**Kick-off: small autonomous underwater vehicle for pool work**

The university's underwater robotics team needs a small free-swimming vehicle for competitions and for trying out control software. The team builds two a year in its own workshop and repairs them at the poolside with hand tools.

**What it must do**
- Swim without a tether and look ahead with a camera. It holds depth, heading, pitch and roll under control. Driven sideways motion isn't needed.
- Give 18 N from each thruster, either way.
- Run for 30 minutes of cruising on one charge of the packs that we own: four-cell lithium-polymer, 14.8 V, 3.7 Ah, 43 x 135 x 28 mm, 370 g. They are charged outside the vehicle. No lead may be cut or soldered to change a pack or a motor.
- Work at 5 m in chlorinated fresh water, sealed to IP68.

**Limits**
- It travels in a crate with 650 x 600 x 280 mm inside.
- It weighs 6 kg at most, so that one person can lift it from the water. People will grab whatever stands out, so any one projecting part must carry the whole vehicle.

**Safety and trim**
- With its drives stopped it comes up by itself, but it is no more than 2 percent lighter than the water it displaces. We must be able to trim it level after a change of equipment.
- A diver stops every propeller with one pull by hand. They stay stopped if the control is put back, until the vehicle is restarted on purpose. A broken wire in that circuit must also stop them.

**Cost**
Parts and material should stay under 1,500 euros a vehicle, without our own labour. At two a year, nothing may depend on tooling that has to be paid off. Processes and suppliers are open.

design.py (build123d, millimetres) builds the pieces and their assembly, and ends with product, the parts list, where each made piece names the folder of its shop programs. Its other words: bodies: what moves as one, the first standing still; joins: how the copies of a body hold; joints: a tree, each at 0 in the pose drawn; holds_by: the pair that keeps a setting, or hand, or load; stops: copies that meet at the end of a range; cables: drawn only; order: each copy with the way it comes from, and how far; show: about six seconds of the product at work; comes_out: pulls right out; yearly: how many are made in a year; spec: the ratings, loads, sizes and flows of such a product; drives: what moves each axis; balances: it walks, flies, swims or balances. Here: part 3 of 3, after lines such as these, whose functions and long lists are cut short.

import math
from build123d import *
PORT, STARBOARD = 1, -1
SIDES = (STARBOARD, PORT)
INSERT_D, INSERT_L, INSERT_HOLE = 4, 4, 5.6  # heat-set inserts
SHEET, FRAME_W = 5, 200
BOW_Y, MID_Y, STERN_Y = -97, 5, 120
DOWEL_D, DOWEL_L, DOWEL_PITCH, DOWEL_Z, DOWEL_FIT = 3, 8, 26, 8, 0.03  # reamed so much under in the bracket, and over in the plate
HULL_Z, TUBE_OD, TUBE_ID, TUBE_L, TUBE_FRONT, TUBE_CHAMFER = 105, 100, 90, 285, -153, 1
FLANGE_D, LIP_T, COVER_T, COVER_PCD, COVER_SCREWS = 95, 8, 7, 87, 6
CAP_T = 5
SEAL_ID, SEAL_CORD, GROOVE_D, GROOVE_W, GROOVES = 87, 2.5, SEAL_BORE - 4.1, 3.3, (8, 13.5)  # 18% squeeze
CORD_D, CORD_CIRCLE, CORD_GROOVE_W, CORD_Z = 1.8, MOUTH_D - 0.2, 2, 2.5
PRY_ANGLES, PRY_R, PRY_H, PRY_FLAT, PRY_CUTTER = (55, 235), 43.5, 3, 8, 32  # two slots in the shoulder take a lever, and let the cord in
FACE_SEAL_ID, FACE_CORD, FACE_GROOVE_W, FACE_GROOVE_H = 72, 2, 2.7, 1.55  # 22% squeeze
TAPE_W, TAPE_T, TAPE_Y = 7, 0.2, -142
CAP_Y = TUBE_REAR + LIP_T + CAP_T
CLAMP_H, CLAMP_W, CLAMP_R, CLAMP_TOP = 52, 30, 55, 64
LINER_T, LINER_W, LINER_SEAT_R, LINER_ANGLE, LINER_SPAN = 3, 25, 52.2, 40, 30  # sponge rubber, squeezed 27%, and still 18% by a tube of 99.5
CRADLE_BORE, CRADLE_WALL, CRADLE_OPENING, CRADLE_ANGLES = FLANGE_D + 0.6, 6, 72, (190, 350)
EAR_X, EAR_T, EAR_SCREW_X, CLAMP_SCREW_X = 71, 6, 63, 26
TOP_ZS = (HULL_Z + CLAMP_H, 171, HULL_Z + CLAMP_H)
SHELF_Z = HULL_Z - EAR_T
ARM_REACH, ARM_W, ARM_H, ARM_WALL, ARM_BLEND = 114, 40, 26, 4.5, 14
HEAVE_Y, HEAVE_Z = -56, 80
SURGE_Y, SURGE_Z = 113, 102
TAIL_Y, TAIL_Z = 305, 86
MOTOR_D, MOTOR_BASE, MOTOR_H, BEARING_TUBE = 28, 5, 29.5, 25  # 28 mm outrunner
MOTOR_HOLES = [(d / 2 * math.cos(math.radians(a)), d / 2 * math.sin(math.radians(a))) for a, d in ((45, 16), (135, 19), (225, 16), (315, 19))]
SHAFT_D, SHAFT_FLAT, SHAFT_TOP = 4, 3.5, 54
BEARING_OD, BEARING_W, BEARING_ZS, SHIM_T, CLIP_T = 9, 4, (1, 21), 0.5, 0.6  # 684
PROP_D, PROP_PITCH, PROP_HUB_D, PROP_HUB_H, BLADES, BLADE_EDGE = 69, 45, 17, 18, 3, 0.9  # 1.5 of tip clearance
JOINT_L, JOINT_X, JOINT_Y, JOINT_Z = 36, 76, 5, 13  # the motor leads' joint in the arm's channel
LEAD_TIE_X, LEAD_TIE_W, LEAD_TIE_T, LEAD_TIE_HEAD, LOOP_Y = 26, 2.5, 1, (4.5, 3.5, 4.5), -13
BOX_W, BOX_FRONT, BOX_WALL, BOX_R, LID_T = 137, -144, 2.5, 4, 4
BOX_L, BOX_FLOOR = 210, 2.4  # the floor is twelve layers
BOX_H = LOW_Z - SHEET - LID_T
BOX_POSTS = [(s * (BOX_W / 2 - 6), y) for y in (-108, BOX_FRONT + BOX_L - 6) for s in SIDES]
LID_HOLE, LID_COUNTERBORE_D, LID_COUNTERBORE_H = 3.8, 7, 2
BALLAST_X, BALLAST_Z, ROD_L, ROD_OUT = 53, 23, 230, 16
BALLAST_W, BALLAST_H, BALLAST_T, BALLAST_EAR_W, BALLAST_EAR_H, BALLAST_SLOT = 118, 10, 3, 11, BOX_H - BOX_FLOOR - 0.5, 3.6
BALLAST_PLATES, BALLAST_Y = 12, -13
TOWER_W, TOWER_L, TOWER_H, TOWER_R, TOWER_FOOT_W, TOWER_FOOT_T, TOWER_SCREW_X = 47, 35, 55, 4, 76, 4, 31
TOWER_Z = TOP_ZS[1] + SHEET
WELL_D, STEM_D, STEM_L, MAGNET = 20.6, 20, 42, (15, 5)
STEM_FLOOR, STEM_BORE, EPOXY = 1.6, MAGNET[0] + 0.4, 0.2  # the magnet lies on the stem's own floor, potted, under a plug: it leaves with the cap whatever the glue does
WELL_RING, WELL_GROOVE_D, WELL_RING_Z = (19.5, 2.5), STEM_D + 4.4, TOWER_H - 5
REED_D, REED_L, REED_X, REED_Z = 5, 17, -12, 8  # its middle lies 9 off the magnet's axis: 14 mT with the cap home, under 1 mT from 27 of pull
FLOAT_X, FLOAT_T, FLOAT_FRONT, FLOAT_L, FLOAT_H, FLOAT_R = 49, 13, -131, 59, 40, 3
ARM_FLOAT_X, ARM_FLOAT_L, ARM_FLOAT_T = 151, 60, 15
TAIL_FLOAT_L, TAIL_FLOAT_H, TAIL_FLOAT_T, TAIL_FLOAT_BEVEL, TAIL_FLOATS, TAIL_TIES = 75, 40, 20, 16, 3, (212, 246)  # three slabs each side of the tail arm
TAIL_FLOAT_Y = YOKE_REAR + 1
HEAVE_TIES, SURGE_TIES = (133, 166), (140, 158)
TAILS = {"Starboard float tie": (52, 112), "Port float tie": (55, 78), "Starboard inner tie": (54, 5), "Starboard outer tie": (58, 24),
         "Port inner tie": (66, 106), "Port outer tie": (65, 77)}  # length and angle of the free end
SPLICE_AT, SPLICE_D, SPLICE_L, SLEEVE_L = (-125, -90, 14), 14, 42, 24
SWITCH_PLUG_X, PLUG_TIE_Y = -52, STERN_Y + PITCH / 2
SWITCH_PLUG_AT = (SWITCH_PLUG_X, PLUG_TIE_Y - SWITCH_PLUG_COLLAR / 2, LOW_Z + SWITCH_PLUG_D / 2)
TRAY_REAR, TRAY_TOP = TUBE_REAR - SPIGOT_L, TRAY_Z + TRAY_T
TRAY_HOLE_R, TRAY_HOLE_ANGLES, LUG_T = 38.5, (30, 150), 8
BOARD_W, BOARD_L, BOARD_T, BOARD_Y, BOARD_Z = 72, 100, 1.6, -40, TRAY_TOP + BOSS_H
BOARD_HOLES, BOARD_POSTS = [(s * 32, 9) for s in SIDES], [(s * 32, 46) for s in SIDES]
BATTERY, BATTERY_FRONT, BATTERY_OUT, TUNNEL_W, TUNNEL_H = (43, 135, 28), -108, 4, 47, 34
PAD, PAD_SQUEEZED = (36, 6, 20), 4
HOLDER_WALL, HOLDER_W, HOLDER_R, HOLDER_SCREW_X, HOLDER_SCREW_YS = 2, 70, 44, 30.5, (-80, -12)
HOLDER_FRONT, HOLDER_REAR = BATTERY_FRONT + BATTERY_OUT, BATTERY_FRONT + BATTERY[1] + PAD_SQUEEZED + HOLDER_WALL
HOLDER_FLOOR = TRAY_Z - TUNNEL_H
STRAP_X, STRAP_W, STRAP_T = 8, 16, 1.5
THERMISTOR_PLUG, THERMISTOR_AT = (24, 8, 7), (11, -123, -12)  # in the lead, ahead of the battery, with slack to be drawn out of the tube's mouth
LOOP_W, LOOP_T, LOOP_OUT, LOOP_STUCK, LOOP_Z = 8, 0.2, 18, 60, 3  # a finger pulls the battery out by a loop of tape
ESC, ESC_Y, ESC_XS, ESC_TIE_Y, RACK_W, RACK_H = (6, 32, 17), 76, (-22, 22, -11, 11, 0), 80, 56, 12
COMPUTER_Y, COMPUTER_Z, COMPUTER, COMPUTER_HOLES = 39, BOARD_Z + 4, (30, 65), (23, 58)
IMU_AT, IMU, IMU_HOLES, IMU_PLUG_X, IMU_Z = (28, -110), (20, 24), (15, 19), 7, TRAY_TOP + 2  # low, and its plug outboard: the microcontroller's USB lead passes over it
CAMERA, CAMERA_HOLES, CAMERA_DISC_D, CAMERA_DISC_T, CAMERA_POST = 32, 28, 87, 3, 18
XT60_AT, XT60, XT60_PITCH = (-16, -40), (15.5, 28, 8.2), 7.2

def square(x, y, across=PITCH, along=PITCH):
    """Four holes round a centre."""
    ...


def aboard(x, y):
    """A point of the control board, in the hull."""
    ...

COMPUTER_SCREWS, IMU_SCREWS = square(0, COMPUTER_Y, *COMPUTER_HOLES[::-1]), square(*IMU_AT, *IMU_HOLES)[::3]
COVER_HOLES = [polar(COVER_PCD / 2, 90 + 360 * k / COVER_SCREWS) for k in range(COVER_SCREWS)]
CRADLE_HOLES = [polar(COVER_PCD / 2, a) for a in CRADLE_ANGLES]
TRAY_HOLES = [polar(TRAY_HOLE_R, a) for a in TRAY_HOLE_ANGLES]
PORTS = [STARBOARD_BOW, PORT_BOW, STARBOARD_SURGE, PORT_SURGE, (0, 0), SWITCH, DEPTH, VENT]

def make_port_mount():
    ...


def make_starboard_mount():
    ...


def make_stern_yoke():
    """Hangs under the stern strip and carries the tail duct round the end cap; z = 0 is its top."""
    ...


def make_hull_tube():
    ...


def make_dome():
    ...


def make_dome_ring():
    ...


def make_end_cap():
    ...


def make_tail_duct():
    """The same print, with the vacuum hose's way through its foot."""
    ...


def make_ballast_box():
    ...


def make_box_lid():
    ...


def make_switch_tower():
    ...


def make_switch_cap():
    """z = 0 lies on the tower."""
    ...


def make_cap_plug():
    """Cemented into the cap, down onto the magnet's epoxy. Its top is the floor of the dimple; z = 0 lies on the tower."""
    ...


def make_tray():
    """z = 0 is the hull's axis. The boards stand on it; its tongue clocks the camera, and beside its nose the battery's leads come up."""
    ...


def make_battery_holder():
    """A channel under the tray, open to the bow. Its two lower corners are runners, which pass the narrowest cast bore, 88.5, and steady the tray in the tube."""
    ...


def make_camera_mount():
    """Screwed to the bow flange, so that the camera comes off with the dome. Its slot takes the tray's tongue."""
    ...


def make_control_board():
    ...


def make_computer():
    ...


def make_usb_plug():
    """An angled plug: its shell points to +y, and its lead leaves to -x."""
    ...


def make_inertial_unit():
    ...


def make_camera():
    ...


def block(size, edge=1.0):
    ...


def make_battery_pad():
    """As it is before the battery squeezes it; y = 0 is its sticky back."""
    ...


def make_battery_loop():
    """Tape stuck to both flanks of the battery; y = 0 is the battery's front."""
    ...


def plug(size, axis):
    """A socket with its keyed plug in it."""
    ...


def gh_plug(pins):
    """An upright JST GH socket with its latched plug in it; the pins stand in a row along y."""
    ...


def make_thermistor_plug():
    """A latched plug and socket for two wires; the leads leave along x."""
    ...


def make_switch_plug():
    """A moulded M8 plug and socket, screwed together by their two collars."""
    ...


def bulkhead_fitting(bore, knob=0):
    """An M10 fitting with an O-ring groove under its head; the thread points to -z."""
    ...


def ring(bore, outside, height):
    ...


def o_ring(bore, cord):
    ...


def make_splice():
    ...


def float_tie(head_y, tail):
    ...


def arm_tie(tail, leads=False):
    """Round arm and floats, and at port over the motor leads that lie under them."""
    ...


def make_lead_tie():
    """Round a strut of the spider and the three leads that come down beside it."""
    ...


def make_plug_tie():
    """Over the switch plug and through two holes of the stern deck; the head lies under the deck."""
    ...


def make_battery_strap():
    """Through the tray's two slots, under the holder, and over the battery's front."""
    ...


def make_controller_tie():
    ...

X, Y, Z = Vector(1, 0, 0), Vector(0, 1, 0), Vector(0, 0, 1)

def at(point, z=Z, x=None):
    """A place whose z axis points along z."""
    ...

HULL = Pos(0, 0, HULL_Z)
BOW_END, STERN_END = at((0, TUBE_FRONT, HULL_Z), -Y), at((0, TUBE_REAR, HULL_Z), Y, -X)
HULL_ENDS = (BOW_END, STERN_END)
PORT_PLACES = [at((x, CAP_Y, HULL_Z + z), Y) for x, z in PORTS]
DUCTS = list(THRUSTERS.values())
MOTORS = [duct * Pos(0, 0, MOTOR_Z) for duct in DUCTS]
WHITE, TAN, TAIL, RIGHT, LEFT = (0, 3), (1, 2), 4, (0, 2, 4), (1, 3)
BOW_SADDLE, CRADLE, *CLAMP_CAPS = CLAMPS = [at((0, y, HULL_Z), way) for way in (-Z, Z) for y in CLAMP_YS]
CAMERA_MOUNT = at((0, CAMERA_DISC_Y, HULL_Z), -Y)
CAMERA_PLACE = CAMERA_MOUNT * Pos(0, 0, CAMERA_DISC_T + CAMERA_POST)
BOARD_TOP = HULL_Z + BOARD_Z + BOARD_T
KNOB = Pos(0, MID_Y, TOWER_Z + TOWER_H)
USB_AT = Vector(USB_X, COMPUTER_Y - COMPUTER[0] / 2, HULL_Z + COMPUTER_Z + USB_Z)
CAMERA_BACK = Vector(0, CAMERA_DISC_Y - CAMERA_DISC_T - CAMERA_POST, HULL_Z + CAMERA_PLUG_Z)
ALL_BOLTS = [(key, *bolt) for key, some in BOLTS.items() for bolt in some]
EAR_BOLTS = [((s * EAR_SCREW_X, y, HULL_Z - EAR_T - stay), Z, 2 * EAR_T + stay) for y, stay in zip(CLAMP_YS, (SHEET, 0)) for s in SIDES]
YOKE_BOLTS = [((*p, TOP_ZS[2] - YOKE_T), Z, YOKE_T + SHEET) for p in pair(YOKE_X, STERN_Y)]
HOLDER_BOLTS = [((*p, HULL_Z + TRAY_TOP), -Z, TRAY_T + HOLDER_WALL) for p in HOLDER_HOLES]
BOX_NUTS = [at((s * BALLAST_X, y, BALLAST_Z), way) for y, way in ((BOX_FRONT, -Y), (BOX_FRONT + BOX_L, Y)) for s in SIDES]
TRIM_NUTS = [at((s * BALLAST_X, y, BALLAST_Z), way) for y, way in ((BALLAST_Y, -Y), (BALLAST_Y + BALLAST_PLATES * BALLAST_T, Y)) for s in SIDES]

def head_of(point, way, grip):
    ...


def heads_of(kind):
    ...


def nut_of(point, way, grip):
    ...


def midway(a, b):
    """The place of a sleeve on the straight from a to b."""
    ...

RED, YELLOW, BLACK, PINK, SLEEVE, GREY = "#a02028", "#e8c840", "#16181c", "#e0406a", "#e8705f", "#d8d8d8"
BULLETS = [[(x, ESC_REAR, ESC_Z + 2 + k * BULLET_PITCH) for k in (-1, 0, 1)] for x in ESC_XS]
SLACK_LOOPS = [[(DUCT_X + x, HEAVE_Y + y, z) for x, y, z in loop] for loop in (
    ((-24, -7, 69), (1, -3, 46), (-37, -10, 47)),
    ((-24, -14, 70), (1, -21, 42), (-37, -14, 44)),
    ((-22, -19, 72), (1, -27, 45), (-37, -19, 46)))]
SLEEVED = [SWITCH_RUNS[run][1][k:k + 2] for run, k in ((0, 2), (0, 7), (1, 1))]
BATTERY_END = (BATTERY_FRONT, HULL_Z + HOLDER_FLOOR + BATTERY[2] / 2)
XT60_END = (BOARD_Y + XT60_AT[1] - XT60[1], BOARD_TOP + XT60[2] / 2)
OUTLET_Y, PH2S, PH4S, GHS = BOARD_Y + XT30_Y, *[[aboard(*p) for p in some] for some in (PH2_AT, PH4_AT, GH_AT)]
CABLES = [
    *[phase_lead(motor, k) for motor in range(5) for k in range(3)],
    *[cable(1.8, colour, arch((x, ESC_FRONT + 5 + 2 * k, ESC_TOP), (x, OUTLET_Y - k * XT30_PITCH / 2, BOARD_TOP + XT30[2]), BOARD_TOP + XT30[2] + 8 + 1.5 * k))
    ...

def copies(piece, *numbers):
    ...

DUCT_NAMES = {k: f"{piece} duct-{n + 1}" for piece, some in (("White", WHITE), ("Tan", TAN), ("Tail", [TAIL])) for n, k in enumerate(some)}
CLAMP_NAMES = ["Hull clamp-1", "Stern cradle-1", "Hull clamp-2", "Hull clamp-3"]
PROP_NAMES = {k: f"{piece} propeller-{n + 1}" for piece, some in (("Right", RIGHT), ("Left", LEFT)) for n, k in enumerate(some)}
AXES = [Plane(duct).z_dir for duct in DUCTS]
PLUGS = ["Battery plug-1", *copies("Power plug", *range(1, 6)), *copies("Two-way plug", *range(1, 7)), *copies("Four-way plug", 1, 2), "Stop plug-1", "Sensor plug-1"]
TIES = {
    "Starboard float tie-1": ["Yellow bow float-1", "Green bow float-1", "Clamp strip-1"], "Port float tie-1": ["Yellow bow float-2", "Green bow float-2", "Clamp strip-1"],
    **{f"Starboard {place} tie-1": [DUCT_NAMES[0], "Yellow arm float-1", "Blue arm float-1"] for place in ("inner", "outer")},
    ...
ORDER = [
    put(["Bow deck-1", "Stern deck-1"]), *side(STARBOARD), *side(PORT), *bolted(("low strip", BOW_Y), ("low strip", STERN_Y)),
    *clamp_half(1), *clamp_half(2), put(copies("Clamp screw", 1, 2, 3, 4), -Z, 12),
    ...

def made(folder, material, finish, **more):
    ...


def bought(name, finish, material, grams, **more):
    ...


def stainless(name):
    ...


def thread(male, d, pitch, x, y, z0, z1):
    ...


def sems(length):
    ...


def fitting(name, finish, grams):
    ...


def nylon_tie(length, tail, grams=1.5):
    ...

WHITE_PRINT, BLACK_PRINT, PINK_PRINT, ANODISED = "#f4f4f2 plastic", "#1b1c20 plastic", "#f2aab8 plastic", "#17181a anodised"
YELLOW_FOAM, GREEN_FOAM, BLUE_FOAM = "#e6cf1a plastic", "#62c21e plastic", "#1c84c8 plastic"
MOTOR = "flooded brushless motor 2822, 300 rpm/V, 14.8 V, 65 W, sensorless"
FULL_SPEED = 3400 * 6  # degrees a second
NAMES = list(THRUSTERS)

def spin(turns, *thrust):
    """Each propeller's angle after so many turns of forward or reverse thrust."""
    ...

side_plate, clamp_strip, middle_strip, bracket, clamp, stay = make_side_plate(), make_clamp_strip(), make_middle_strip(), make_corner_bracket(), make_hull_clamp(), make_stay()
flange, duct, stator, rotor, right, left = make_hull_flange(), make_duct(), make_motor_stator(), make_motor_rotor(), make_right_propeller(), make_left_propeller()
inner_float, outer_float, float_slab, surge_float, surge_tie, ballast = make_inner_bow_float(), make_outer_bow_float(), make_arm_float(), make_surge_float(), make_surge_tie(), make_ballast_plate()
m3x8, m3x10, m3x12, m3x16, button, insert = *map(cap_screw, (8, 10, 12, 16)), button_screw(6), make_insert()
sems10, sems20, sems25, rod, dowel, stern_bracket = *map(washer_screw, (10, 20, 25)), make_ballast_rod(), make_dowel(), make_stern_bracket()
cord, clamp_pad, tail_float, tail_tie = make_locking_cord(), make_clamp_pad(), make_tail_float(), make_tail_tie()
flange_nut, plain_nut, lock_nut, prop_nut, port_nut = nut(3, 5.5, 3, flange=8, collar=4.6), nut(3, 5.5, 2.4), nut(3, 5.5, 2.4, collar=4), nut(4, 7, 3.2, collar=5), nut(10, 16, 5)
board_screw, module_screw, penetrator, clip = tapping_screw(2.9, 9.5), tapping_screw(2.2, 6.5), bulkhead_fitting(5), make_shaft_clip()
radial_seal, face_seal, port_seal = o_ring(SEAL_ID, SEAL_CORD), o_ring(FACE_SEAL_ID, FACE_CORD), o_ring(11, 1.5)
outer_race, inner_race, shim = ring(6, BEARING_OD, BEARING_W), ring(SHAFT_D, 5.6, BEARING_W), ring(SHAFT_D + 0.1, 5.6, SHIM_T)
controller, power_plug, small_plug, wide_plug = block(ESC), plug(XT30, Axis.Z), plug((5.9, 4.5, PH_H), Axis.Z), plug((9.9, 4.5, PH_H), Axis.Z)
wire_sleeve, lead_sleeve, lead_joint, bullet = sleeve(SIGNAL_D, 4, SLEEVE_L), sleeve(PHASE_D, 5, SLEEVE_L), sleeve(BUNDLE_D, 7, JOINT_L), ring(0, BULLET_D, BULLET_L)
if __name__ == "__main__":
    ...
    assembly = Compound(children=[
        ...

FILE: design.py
        *[place * Rot(0, s * (90 - LINER_ANGLE), 0) * clamp_pad for place in CLAMPS for s in SIDES],  # Clamp pad
        Pos(0, 0, SHELF_Z) * make_starboard_mount(),  # Starboard mount-1
        Pos(0, 0, SHELF_Z) * make_port_mount(),  # Port mount-1

        *[at((0, 0, z), s * Z, s * X) * stay for s, z in ((STARBOARD, SHELF_Z), (PORT, SHELF_Z - SHEET))],  # Stay
        Pos(0, 0, TOP_ZS[2]) * make_stern_yoke(),  # Stern yoke-1
        at((0, TUBE_FRONT, HULL_Z), Y) * make_hull_tube(),  # Hull tube-1
        at((0, TAPE_Y, HULL_Z), Y) * ring(TUBE_OD, TUBE_OD + 2 * TAPE_T, TAPE_W),  # Tape band-1
        *[end * flange for end in HULL_ENDS],  # Hull flange
        *[end * Pos(0, 0, -z - GROOVE_W / 2) * radial_seal for end in HULL_ENDS for z in GROOVES],  # Radial seal
        *[end * Rot(0, 0, angle) * cord for end, angle in zip(HULL_ENDS, PRY_ANGLES[::-1])],  # Locking cord
        *[end * Pos(0, 0, LIP_T - FACE_GROOVE_H / 2) * face_seal for end in HULL_ENDS],  # Face seal
        BOW_END * Pos(0, 0, LIP_T) * make_dome(),  # Dome-1
        BOW_END * Pos(0, 0, LIP_T) * make_dome_ring(),  # Dome ring-1
        STERN_END * Pos(0, 0, LIP_T) * make_end_cap(),  # End cap-1
        *[BOW_END * Pos(x, y, LIP_T + COVER_T) * m3x12 for x, y in COVER_HOLES],  # Cover screw
        *[STERN_END * Pos(x, y, LIP_T + CAP_T) * m3x10 for x, y in COVER_HOLES],  # Cap screw
        *[STERN_END * Pos(x, y, LIP_T + CAP_T + CRADLE_WALL) * m3x16 for x, y in CRADLE_HOLES],  # Cradle screw
        *[place * penetrator for place in PORT_PLACES[:6]],  # Penetrator
        PORT_PLACES[6] * bulkhead_fitting(0),  # Depth sensor-1
        PORT_PLACES[7] * bulkhead_fitting(0, knob=7),  # Vent plug-1
        *[place * Pos(0, 0, 0.575) * port_seal for place in PORT_PLACES],  # Port seal
        *[at((x, CAP_Y - CAP_T, HULL_Z + z), -Y, Vector(x, 0, z) if z else X) * Rot(0, 0, 30) * port_nut for x, z in PORTS],  # Port nut
        *[DUCTS[k] * duct for k in WHITE],  # White duct
        *[DUCTS[k] * duct for k in TAN],  # Tan duct
        DUCTS[TAIL] * make_tail_duct(),  # Tail duct-1
        *[motor * stator for motor in MOTORS],  # Motor stator
        *[motor * rotor for motor in MOTORS],  # Motor rotor
        *[motor * Pos(0, 0, z) * outer_race for motor in MOTORS for z in BEARING_ZS],  # Bearing outer ring
        *[motor * Pos(0, 0, z) * inner_race for motor in MOTORS for z in BEARING_ZS],  # Bearing inner ring
        *[motor * Pos(0, 0, BEARING_ZS[0] - SHIM_T) * shim for motor in MOTORS],  # Shaft shim
        *[motor * Pos(0, 0, BEARING_ZS[0] - SHIM_T - CLIP_T) * clip for motor in MOTORS],  # Shaft clip
        *[place * at((x, y, 0), -Z) * m3x12 for place in DUCTS for x, y in MOTOR_HOLES],  # Motor screw
        *[MOTORS[k] * Pos(0, 0, MOTOR_H) * right for k in RIGHT],  # Right propeller
        *[MOTORS[k] * Pos(0, 0, MOTOR_H) * left for k in LEFT],  # Left propeller
        *[motor * Pos(0, 0, MOTOR_H + PROP_HUB_H) * prop_nut for motor in MOTORS],  # Propeller nut
        make_ballast_box(),  # Ballast box-1
        Pos(0, 0, BOX_H) * make_box_lid(),  # Box lid-1
        *[at((0, BALLAST_Y + (k + 1) * BALLAST_T, BOX_FLOOR), -Y) * ballast for k in range(BALLAST_PLATES)],  # Ballast plate
        *[at((s * BALLAST_X, BOX_FRONT - ROD_OUT, BALLAST_Z), -Y) * rod for s in SIDES],  # Ballast rod
        *[place * plain_nut for place in BOX_NUTS],  # Ballast nut
        *[Pos(x, y, BOX_H + LID_T - LID_COUNTERBORE_H) * button for x, y in BOX_POSTS],  # Lid screw
        Pos(0, MID_Y, TOWER_Z) * make_switch_tower(),  # Switch tower-1
        KNOB * make_switch_cap(),  # Switch cap-1
        KNOB * make_cap_plug(),  # Cap plug-1
        Pos(0, MID_Y, TOWER_Z + WELL_RING_Z) * o_ring(*WELL_RING),  # Cap ring-1
        KNOB * Pos(0, 0, STEM_FLOOR - STEM_L) * ring(0, *MAGNET),  # Magnet-1
        at((REED_X, MID_Y - TOWER_L / 2, TOWER_Z + REED_Z), Y) * ring(0, REED_D, REED_L),  # Reed switch-1
        Pos(SPLICE_AT) * make_splice(),  # Taped splice-1
        at(SWITCH_PLUG_AT, Y) * make_switch_plug(),  # Switch plug-1
        Pos(SWITCH_PLUG_X, PLUG_TIE_Y, SWITCH_PLUG_AT[2]) * make_plug_tie(),  # Plug tie-1
        *[midway(*ends) * wire_sleeve for ends in SLEEVED],  # Wire sleeve
        *[Location(Plane(end, z_dir=Vector(bend) - Vector(end))) * lead_sleeve for _, bend, end in SLACK_LOOPS],  # Lead sleeve
        *[DUCTS[k] * at((JOINT_X - JOINT_L / 2, JOINT_Y, JOINT_Z), X) * lead_joint for k in (0, 2, 3, TAIL)],  # Lead joint
        *[at((s * (FLOAT_X + FLOAT_T / 2) - FLOAT_T / 2, FLOAT_FRONT, TOP_ZS[0]), X) * inner_float for s in SIDES],  # Yellow bow float
        *[at((s * (FLOAT_X + FLOAT_T * 1.5) - FLOAT_T / 2, FLOAT_FRONT, TOP_ZS[0]), X) * outer_float for s in SIDES],  # Green bow float
        *[Pos(s * ARM_FLOAT_X, HEAVE_Y, HEAVE_Z - k * ARM_FLOAT_T) * float_slab for s, k in ((STARBOARD, 1), (PORT, 2))],  # Yellow arm float
        Pos(-ARM_FLOAT_X, HEAVE_Y, HEAVE_Z - 2 * ARM_FLOAT_T) * float_slab,  # Blue arm float-1
        Pos(ARM_FLOAT_X, HEAVE_Y, HEAVE_Z - ARM_FLOAT_T) * float_slab,  # Green arm float-1
        *[at((s * ARM_FLOAT_X, SURGE_Y - ARM_H / 2, SURGE_Z - ARM_W / 2), -Z) * surge_float for s in SIDES],  # Surge float
        *[at((s * (ARM_W / 2 + (k + 0.5) * TAIL_FLOAT_T) - TAIL_FLOAT_T / 2, TAIL_FLOAT_Y, TAIL_Z), X) * tail_float for s in SIDES for k in range(TAIL_FLOATS)],  # Tail float
        Pos(-FLOAT_X - FLOAT_T, 0, 0) * float_tie(-92, TAILS["Starboard float tie"]),  # Starboard float tie-1
        Pos(FLOAT_X + FLOAT_T, 0, 0) * float_tie(-104, TAILS["Port float tie"]),  # Port float tie-1
        Pos(-HEAVE_TIES[0], HEAVE_Y, HEAVE_Z) * arm_tie(TAILS["Starboard inner tie"]),  # Starboard inner tie-1
        Pos(-HEAVE_TIES[1], HEAVE_Y, HEAVE_Z) * arm_tie(TAILS["Starboard outer tie"]),  # Starboard outer tie-1
        Pos(HEAVE_TIES[0], HEAVE_Y, HEAVE_Z) * arm_tie(TAILS["Port inner tie"], leads=True),  # Port inner tie-1
        Pos(HEAVE_TIES[1], HEAVE_Y, HEAVE_Z) * arm_tie(TAILS["Port outer tie"], leads=True),  # Port outer tie-1
        DUCTS[1] * Pos(LEAD_TIE_X, 0, 0) * make_lead_tie(),  # Lead tie-1
        *[at((s * x, SURGE_Y - ARM_H / 2, SURGE_Z), -Z) * surge_tie for s in SIDES for x in SURGE_TIES],  # Surge tie
        *[at((0, y, TAIL_Z), -Z, Y) * tail_tie for y in TAIL_TIES],  # Tail tie
        HULL * make_tray(),  # Tray-1
        *[at((x, TRAY_REAR - LUG_T, HULL_Z + z), -Y) * m3x12 for x, z in TRAY_HOLES],  # Tray screw
        HULL * make_battery_holder(),  # Battery holder-1
        *[head_of(*bolt) * m3x10 for bolt in HOLDER_BOLTS],  # Holder screw
        *[nut_of(*bolt) * lock_nut for bolt in HOLDER_BOLTS],  # Holder nut
        Pos(0, BATTERY_FRONT + BATTERY[1] / 2, HULL_Z + HOLDER_FLOOR) * block(BATTERY, 3),  # Battery-1
        Pos(0, BATTERY_FRONT, HULL_Z + HOLDER_FLOOR + LOOP_Z) * make_battery_loop(),  # Battery loop-1
        Pos(0, HOLDER_REAR - HOLDER_WALL, BATTERY_END[1]) * make_battery_pad(),  # Battery pad-1
        Pos(STRAP_X, 0, HULL_Z) * make_battery_strap(),  # Battery strap-1
        HULL * Pos(THERMISTOR_AT) * make_thermistor_plug(),  # Thermistor plug-1
        Pos(0, BOARD_Y, HULL_Z + BOARD_Z) * make_control_board(),  # Control board-1
        Pos(XT60_AT[0], XT60_END[0] + XT60[1] / 2, BOARD_TOP) * plug(XT60, Axis.Y),  # Battery plug-1
        *[Pos(x, OUTLET_Y, BOARD_TOP) * power_plug for x in ESC_XS],  # Power plug
        *[Pos(x, y, BOARD_TOP) * small_plug for x, y in PH2S],  # Two-way plug
        *[Pos(x, y, BOARD_TOP) * wide_plug for x, y in PH4S],  # Four-way plug
        at(CAMERA_BACK, Y) * wide_plug,  # Four-way plug-3
        Pos(*GHS[0], BOARD_TOP) * gh_plug(3),  # Stop plug-1
        Pos(*GHS[1], BOARD_TOP) * gh_plug(4),  # Sensor plug-1
        *[Pos(x, ESC_Y, HULL_Z + TRAY_TOP) * controller for x in ESC_XS],  # Speed controller
        *[at(point, Y) * bullet for three in BULLETS for point in three],  # Motor plug
        Pos(0, ESC_TIE_Y, HULL_Z) * Rot(0, 0, 90) * make_controller_tie(),  # Controller tie-1
        Pos(0, COMPUTER_Y, HULL_Z + COMPUTER_Z) * Rot(0, 0, -90) * make_computer(),  # Computer-1
        Pos(USB_AT) * make_usb_plug(),  # USB plug-1
        Pos(*IMU_AT, HULL_Z + IMU_Z) * make_inertial_unit(),  # Inertial unit-1
        CAMERA_MOUNT * make_camera_mount(),  # Camera mount-1
        CAMERA_PLACE * make_camera(),  # Camera-1
        *[CAMERA_MOUNT * at((x, y, 0), -Z) * m3x8 for x, y in TRAY_HOLES],  # Mount screw
        *[Pos(*aboard(*p), BOARD_TOP) * board_screw for p in BOARD_HOLES],  # Board screw
        *[Pos(x, y, HULL_Z + z + BOARD_T) * module_screw for holes, z in ((COMPUTER_SCREWS, COMPUTER_Z), (IMU_SCREWS, IMU_Z)) for x, y in holes],  # Module screw
        *[CAMERA_PLACE * Pos(x, y, BOARD_T) * module_screw for x, y in square(0, 0, CAMERA_HOLES, CAMERA_HOLES)],  # Module screw
        *[place * Pos(s * CLAMP_SCREW_X, 0, CLAMP_H) * insert for place in (BOW_SADDLE, CRADLE) for s in SIDES],  # Insert
        *[place * Pos(s * EAR_SCREW_X, 0, EAR_T) * insert for place in CLAMP_CAPS for s in SIDES],  # Insert
        *[Pos(x, y, BOX_H) * insert for x, y in BOX_POSTS],  # Insert
        *[place * Pos(s * CLAMP_SCREW_X, 0, CLAMP_H + SHEET) * sems10 for place in (BOW_SADDLE, CRADLE) for s in SIDES],  # Clamp screw
        *[head_of(*bolt) * sems20 for bolt in EAR_BOLTS],  # Ear screw
        *[head_of(*bolt) * sems25 for bolt in YOKE_BOLTS],  # Yoke screw
        *[place * sems20 for place in heads_of("Frame screw")],  # Frame screw
        *[place * sems20 for place in heads_of("Washer screw")],  # Washer screw
        *[place * sems20 for place in heads_of("Strip bolt")],  # Strip bolt
        *[nut_of(*bolt[1:]) * flange_nut for bolt in ALL_BOLTS],  # Flange nut
        *[nut_of(*bolt) * flange_nut for bolt in YOKE_BOLTS],  # Flange nut
        *[place * flange_nut for place in TRIM_NUTS],  # Flange nut
    ])

product = {
    "name": "Small autonomous underwater vehicle",
    "yearly": 2,
    "pieces": {
        **{name: made(name.lower().replace(" ", "_"), "acrylic", "clear") for name in ("Side plate", "Bow deck", "Stern deck", "Clamp strip", "Middle strip", "Stay", "Hull tube", "Dome")},
        # Prints are solid, so that they can't take up water: ASA, which weighs little more than water, and PETG for the three long flat ones
        **{name: made(name.lower().replace(" ", "_"), "ASA", BLACK_PRINT) for name in ("Corner bracket", "Stern bracket", "Hull clamp", "Stern cradle", "Switch tower", "Camera mount", "Battery holder")},
        **{name: made(name.lower().replace(" ", "_"), "ASA", WHITE_PRINT) for name in ("Starboard mount", "Port mount", "Stern yoke", "Tail duct")},
        "Ballast box": made("ballast_box", "PETG", WHITE_PRINT), "Box lid": made("box_lid", "PETG", WHITE_PRINT), "Tray": made("tray", "PETG", BLACK_PRINT),
        "White duct": made("duct", "ASA", WHITE_PRINT),
        "Tan duct": made("duct", "ASA", "#b08c55 plastic"),
        "Right propeller": made("right_propeller", "PA12", WHITE_PRINT),
        "Left propeller": made("left_propeller", "PA12", WHITE_PRINT),
        "Switch cap": made("switch_cap", "ASA", PINK_PRINT), "Cap plug": made("cap_plug", "ASA", PINK_PRINT),
        "Hull flange": made("hull_flange", "aluminium 6061-T6", ANODISED),
        "Dome ring": made("dome_ring", "aluminium 6061-T6", ANODISED),
        "End cap": made("end_cap", "aluminium 6061-T6", ANODISED),
        "Ballast plate": made("ballast_plate", "stainless steel 304", "stainless steel"),
        "Yellow bow float": made("inner_bow_float", "foam", YELLOW_FOAM),
        "Green bow float": made("outer_bow_float", "foam", GREEN_FOAM),
        "Yellow arm float": made("arm_float", "foam", YELLOW_FOAM),
        "Blue arm float": made("arm_float", "foam", BLUE_FOAM),
        "Green arm float": made("arm_float", "foam", GREEN_FOAM),
        "Surge float": made("surge_float", "foam", YELLOW_FOAM),
        "Tail float": made("tail_float", "foam", WHITE_PRINT),
        "Control board": made("control_board", "FR4", "#1d6b3a plastic"),
        "Motor stator": bought(MOTOR, "#26282c paint", "aluminium 6061-T6", 34, threads=[thread(False, 3, 0.5, x, y, 0, MOTOR_BASE) for x, y in MOTOR_HOLES]),
        "Motor rotor": bought(MOTOR, "#6e2018 paint", "stainless steel 420", 28, threads=[thread(True, SHAFT_D, 0.7, 0, 0, SHAFT_TOP, MOTOR_H + PROP_HUB_H - 2)]),
        **{f"Bearing {race} ring": {"bought": "BEARING 684", "finish": "stainless steel", "material": "stainless steel 420"} for race in ("outer", "inner")},
        "Shaft shim": bought("shim ring 4 x 5.6 x 0.5", "stainless steel", "stainless steel 316", 0.05),
        "Shaft clip": stainless("DIN6799 3.2"),
        "Propeller nut": stainless("ISO10511 M4"),
        "Radial seal": {"bought": f"ORING {SEAL_ID}x{SEAL_CORD}", "material": "rubber NBR"},
        "Face seal": {"bought": f"ORING {FACE_SEAL_ID}x{FACE_CORD}", "material": "rubber NBR"},
        "Port seal": {"bought": "ORING 11x1.5", "material": "rubber NBR"},
        "Cap ring": {"bought": f"ORING {WELL_RING[0]}x{WELL_RING[1]}", "material": "rubber NBR"},
        "Penetrator": fitting("potted cable penetrator M10", "#b02020 paint", 6),
        "Depth sensor": fitting("depth sensor M10 bulkhead, MS5837-02BA, 2 bar, I2C, 3.3 V 0.01 W", "#b02020 paint", 9),
        "Vent plug": fitting("pressure relief valve M10, 0.7 bar, whose plug comes out to vent or to take a vacuum hose", "#2050b0 paint", 8),
        "Port nut": bought("aluminium bulkhead nut M10, 16 across flats", "#b02020 paint", "aluminium 6061-T6", 1.9, threads=[thread(False, 10, 1.5, 0, 0, 0, 5)]),
        "Locking cord": bought(f"nylon locking cord {CORD_D}, 300 long", "black plastic", "PA6", 0.9, flexible=True),
        "Clamp pad": bought(f"self-adhesive EPDM sponge strip {LINER_W} x {LINER_T}, 27 long", "black plastic", "foam", 0.3),
        "Tape band": bought("PVC tape, white", "#f0e2e4 plastic", "PVC", 0.6, flexible=True),
        "Taped splice": bought("two-wire solder splice, potted and taped", "#ece8da plastic", "PVC", 6),
        "Switch plug": bought("moulded M8 plug and socket, 3 pins, keyed, IP68, 30 V 3 A", "black plastic", "TPU", 10),
        "Wire sleeve": bought("glue-lined heat-shrink sleeve 4 to 1", SLEEVE + " plastic", "PVC", 0.2, flexible=True),
        "Lead sleeve": bought("one 2 mm bullet connector in glue-lined heat-shrink 6 to 1.5", RED + " plastic", "PVC", 1, flexible=True),
        "Lead joint": bought("three 2 mm bullet connectors, staggered, each sleeved in glue-lined heat-shrink 4 to 1, bundled in 9.5 to 3.2", "#2cc4d4 plastic", "PVC", 3, flexible=True),
        "Magnet": {"bought": f"MAGNET {MAGNET[0]}x{MAGNET[1]}"},  # neodymium
        "Reed switch": bought("potted reed switch, one make contact, 30 V 0.25 A", "#1e7a66 plastic", "PA6", 2),
        **{name: nylon_tie(300, tail[0]) for name, tail in TAILS.items()},
        "Surge tie": nylon_tie(250, 0), "Controller tie": nylon_tie(200, 0), "Tail tie": nylon_tie(450, 0, 2.5),
        **dict.fromkeys(("Lead tie", "Plug tie"), bought(f"cable tie {LEAD_TIE_W} x 100, cut flush", "black plastic", "PA6", 0.2, flexible=True)),
        "Battery": bought("LiPo battery 4S 14.8 V 3700 mAh 30C with protection board and thermistor", "#2a4f9a plastic", "PVC", 370),
        "Battery strap": bought(f"hook and loop strap {STRAP_W} x 400", "black plastic", "fabric", 4, flexible=True),
        "Battery pad": bought(f"self-adhesive EPDM sponge strip {PAD[2]} x {PAD[1]}, {PAD[0]} long", "black plastic", "foam", 0.6),
        "Battery loop": bought(f"filament tape {LOOP_W} wide", "#e8e4d8 plastic", "PET", 0.3, flexible=True),
        "Speed controller": bought("reversible brushless speed controller 20 A, 7 to 26 V", "#2b78c2 plastic", "PVC", 14),
        "Computer": bought("single-board computer Raspberry Pi Zero 2 W, 5 V 2 W", "#1d6b3a plastic", "FR4", 12),
        "Inertial unit": bought("inertial unit BNO055 module, I2C, 5 V 0.06 W", "#23407a plastic", "FR4", 3),
        "Camera": bought("USB camera module 1080p, 5 V 1 W", "black plastic", "FR4", 14),
        # Each socket is drawn with its plug in it; only the socket is soldered to the board
        "Battery plug": bought("XT60PW socket and plug, 60 A", "#e0b820 plastic", "PA6", 7),
        "Power plug": bought("XT30 socket and plug, 30 A", "#e0b820 plastic", "PA6", 2),
        "Motor plug": bought("2 mm bullet socket and plug, sleeved, 20 A", "black plastic", "PVC", 0.7),
        "USB plug": bought("angled micro-USB plug of the camera's lead", "black plastic", "PVC", 2),
        "Two-way plug": bought("JST PH socket and plug, 2 pins", "#f0ecdc plastic", "PA6", 0.3),
        "Four-way plug": bought("JST PH socket and plug, 4 pins", "#f0ecdc plastic", "PA6", 0.5),
        "Stop plug": bought("JST GH socket and plug, 3 pins", "#f0ecdc plastic", "PA6", 0.3),
        "Sensor plug": bought("JST GH socket and plug, 4 pins", "#f0ecdc plastic", "PA6", 0.3),
        "Thermistor plug": bought("JST SM plug and socket for wires, 2 pins, latched", "black plastic", "PA6", 1),
        "Frame screw": sems(20), "Strip bolt": sems(20), "Washer screw": sems(20), "Yoke screw": sems(25), "Dowel": stainless(f"ISO2338 {DOWEL_D}x{DOWEL_L}"),
        "Ear screw": sems(20),  # bought with a nylon locking patch
        "Cap screw": stainless("ISO4762 M3x10"), "Cradle screw": stainless("ISO4762 M3x16"),
        "Cover screw": stainless("ISO4762 M3x12"), "Tray screw": stainless("ISO4762 M3x12"), "Mount screw": stainless("ISO4762 M3x8"),
        "Motor screw": stainless("ISO4762 M3x12"),  # bought with a nylon locking patch
        "Holder screw": stainless("ISO4762 M3x10"), "Holder nut": stainless("ISO10511 M3"),
        "Clamp screw": sems(10), "Lid screw": stainless("ISO7380 M3x6"),
        "Ballast rod": {"bought": f"ROD M3x{ROD_L}", "finish": "#7a4630 paint"}, "Ballast nut": {"bought": "ISO4032 M3", "finish": "#7a4630 paint"},
        "Flange nut": bought("nylon-insert lock nut M3 with a smooth 8 mm flange", "stainless steel", "stainless steel 316", 0.7, threads=[thread(False, 3, 0.5, 0, 0, 0, 3)]),
        "Insert": {"bought": f"INSERT M3x{INSERT_L}"},
        "Board screw": {"bought": "TAPPING 2.9x9.5"}, "Module screw": {"bought": "TAPPING 2.2x6.5"},
    },
    "bodies": {
        "frame": ["Side plate-1"],
        **{f"{name} rotor": [f"Motor rotor-{k + 1}", PROP_NAMES[k], f"Propeller nut-{k + 1}", f"Shaft shim-{k + 1}", f"Shaft clip-{k + 1}", *copies("Bearing inner ring", 2 * k + 1, 2 * k + 2)] for k, name in enumerate(NAMES)},
        "kill cap": ["Switch cap-1", "Magnet-1", "Cap plug-1"],
    },
    "joins": [
        *[[f"Bearing inner ring-{n + 1}", f"Motor rotor-{n // 2 + 1}", "press"] for n in range(10)],
        *[[f"Bearing outer ring-{2 * n + 1}", f"Motor stator-{n + 1}", "press"] for n in range(5)],  # the upper ones slide in, and the bell's shoulder keeps them on their seats
        *[[f"Insert-{n + 1}", CLAMP_NAMES[n // 2] if n < 8 else "Ballast box-1", "press"] for n in range(12)],  # knurled and melted in
        *[[f"Dowel-{n + 1}", f"Stern bracket-{n // 2 + 1}", "press"] for n in range(4)],
        *[[f"Clamp pad-{n + 1}", CLAMP_NAMES[n // 2], "glue"] for n in range(8)],
        *[[f"Radial seal-{n}", "Hull tube-1", "press"] for n in (1, 2, 3, 4)],  # the O-rings only grip; the cords lock the ends
        ["Tape band-1", "Hull tube-1", "glue"], ["Battery pad-1", "Battery holder-1", "glue"], ["Magnet-1", "Switch cap-1", "glue"], ["Cap plug-1", "Switch cap-1", "glue"], ["Reed switch-1", "Switch tower-1", "glue"],
        *[[name, "Control board-1", "solder"] for name in PLUGS], *[[f"Motor plug-{n + 1}", f"Speed controller-{n // 3 + 1}", "solder"] for n in range(15)],
        ["Four-way plug-3", "Camera-1", "solder"], ["USB plug-1", "Computer-1", "press"], ["Battery loop-1", "Battery-1", "glue"],
        *[[tie, name, "tie"] for tie, held in TIES.items() for name in held],
        *[["Battery strap-1", name, "tie"] for name in ("Battery holder-1", "Tray-1", "Battery-1")],
        *[["Controller tie-1", name, "tie"] for name in ("Tray-1", "Speed controller-1", "Speed controller-2")],
    ],
    "joints": [
        *[{"name": name, "type": "hinge", "on": "frame", "moves": f"{name} rotor", "at": list(MOTORS[k].position), "axis": list(AXES[k])} for k, name in enumerate(NAMES)],
        {"name": "kill", "type": "slide", "on": "frame", "moves": "kill cap", "at": list(KNOB.position), "axis": [0, 0, 1], "range": [0, STEM_L + 3], "comes_out": True, "holds_by": ["Cap ring-1", "Switch cap-1"]},
    ],
    "stops": [{"joint": "kill", "at": 0, "between": ["Switch cap-1", "Switch tower-1"]}],
    # The motors run flooded and need the water to cool them; in air they are only jogged.
    "drives": [{"joint": name, "by": [f"Motor stator-{k + 1}", f"Motor rotor-{k + 1}"], "rated": 0.08, "peak": 0.14, "speed": FULL_SPEED, "brake": False} for k, name in enumerate(NAMES)],
    "balances": True,  # it swims; ashore it stands on its ballast box
    "cables": CABLES,
    "order": ORDER,
    "show": [
        {"move": spin(4, -1, -1, 0, 0, -1), "seconds": 1.5, "steady": True},  # dive
        {"move": spin(4, -1.5, -1.5, 1, 1, -1.5), "seconds": 1.5, "steady": True},  # run ahead at depth
        {"move": spin(4, -2, -2, 2, 0, -2), "seconds": 1.2, "steady": True},  # turn about
        {"move": spin(4, -1, -1, 2.5, 0.5, -1), "seconds": 1.2, "steady": True},  # surface
        {"move": {"kill": 35}, "seconds": 0.6},  # pull the cap: all drives stop
        {"move": {"kill": 0}, "seconds": 0.5},  # push it home: they stay stopped
    ],
    "spec": {"grams": 5300, "volts": 14.8, "ip": 68, "run_hours": 0.5, "loads": [{"on": DUCT_NAMES[k], "newtons": 18, "way": list(AXES[k]), "at": list(MOTORS[k].position)} for k in range(5)]},
}
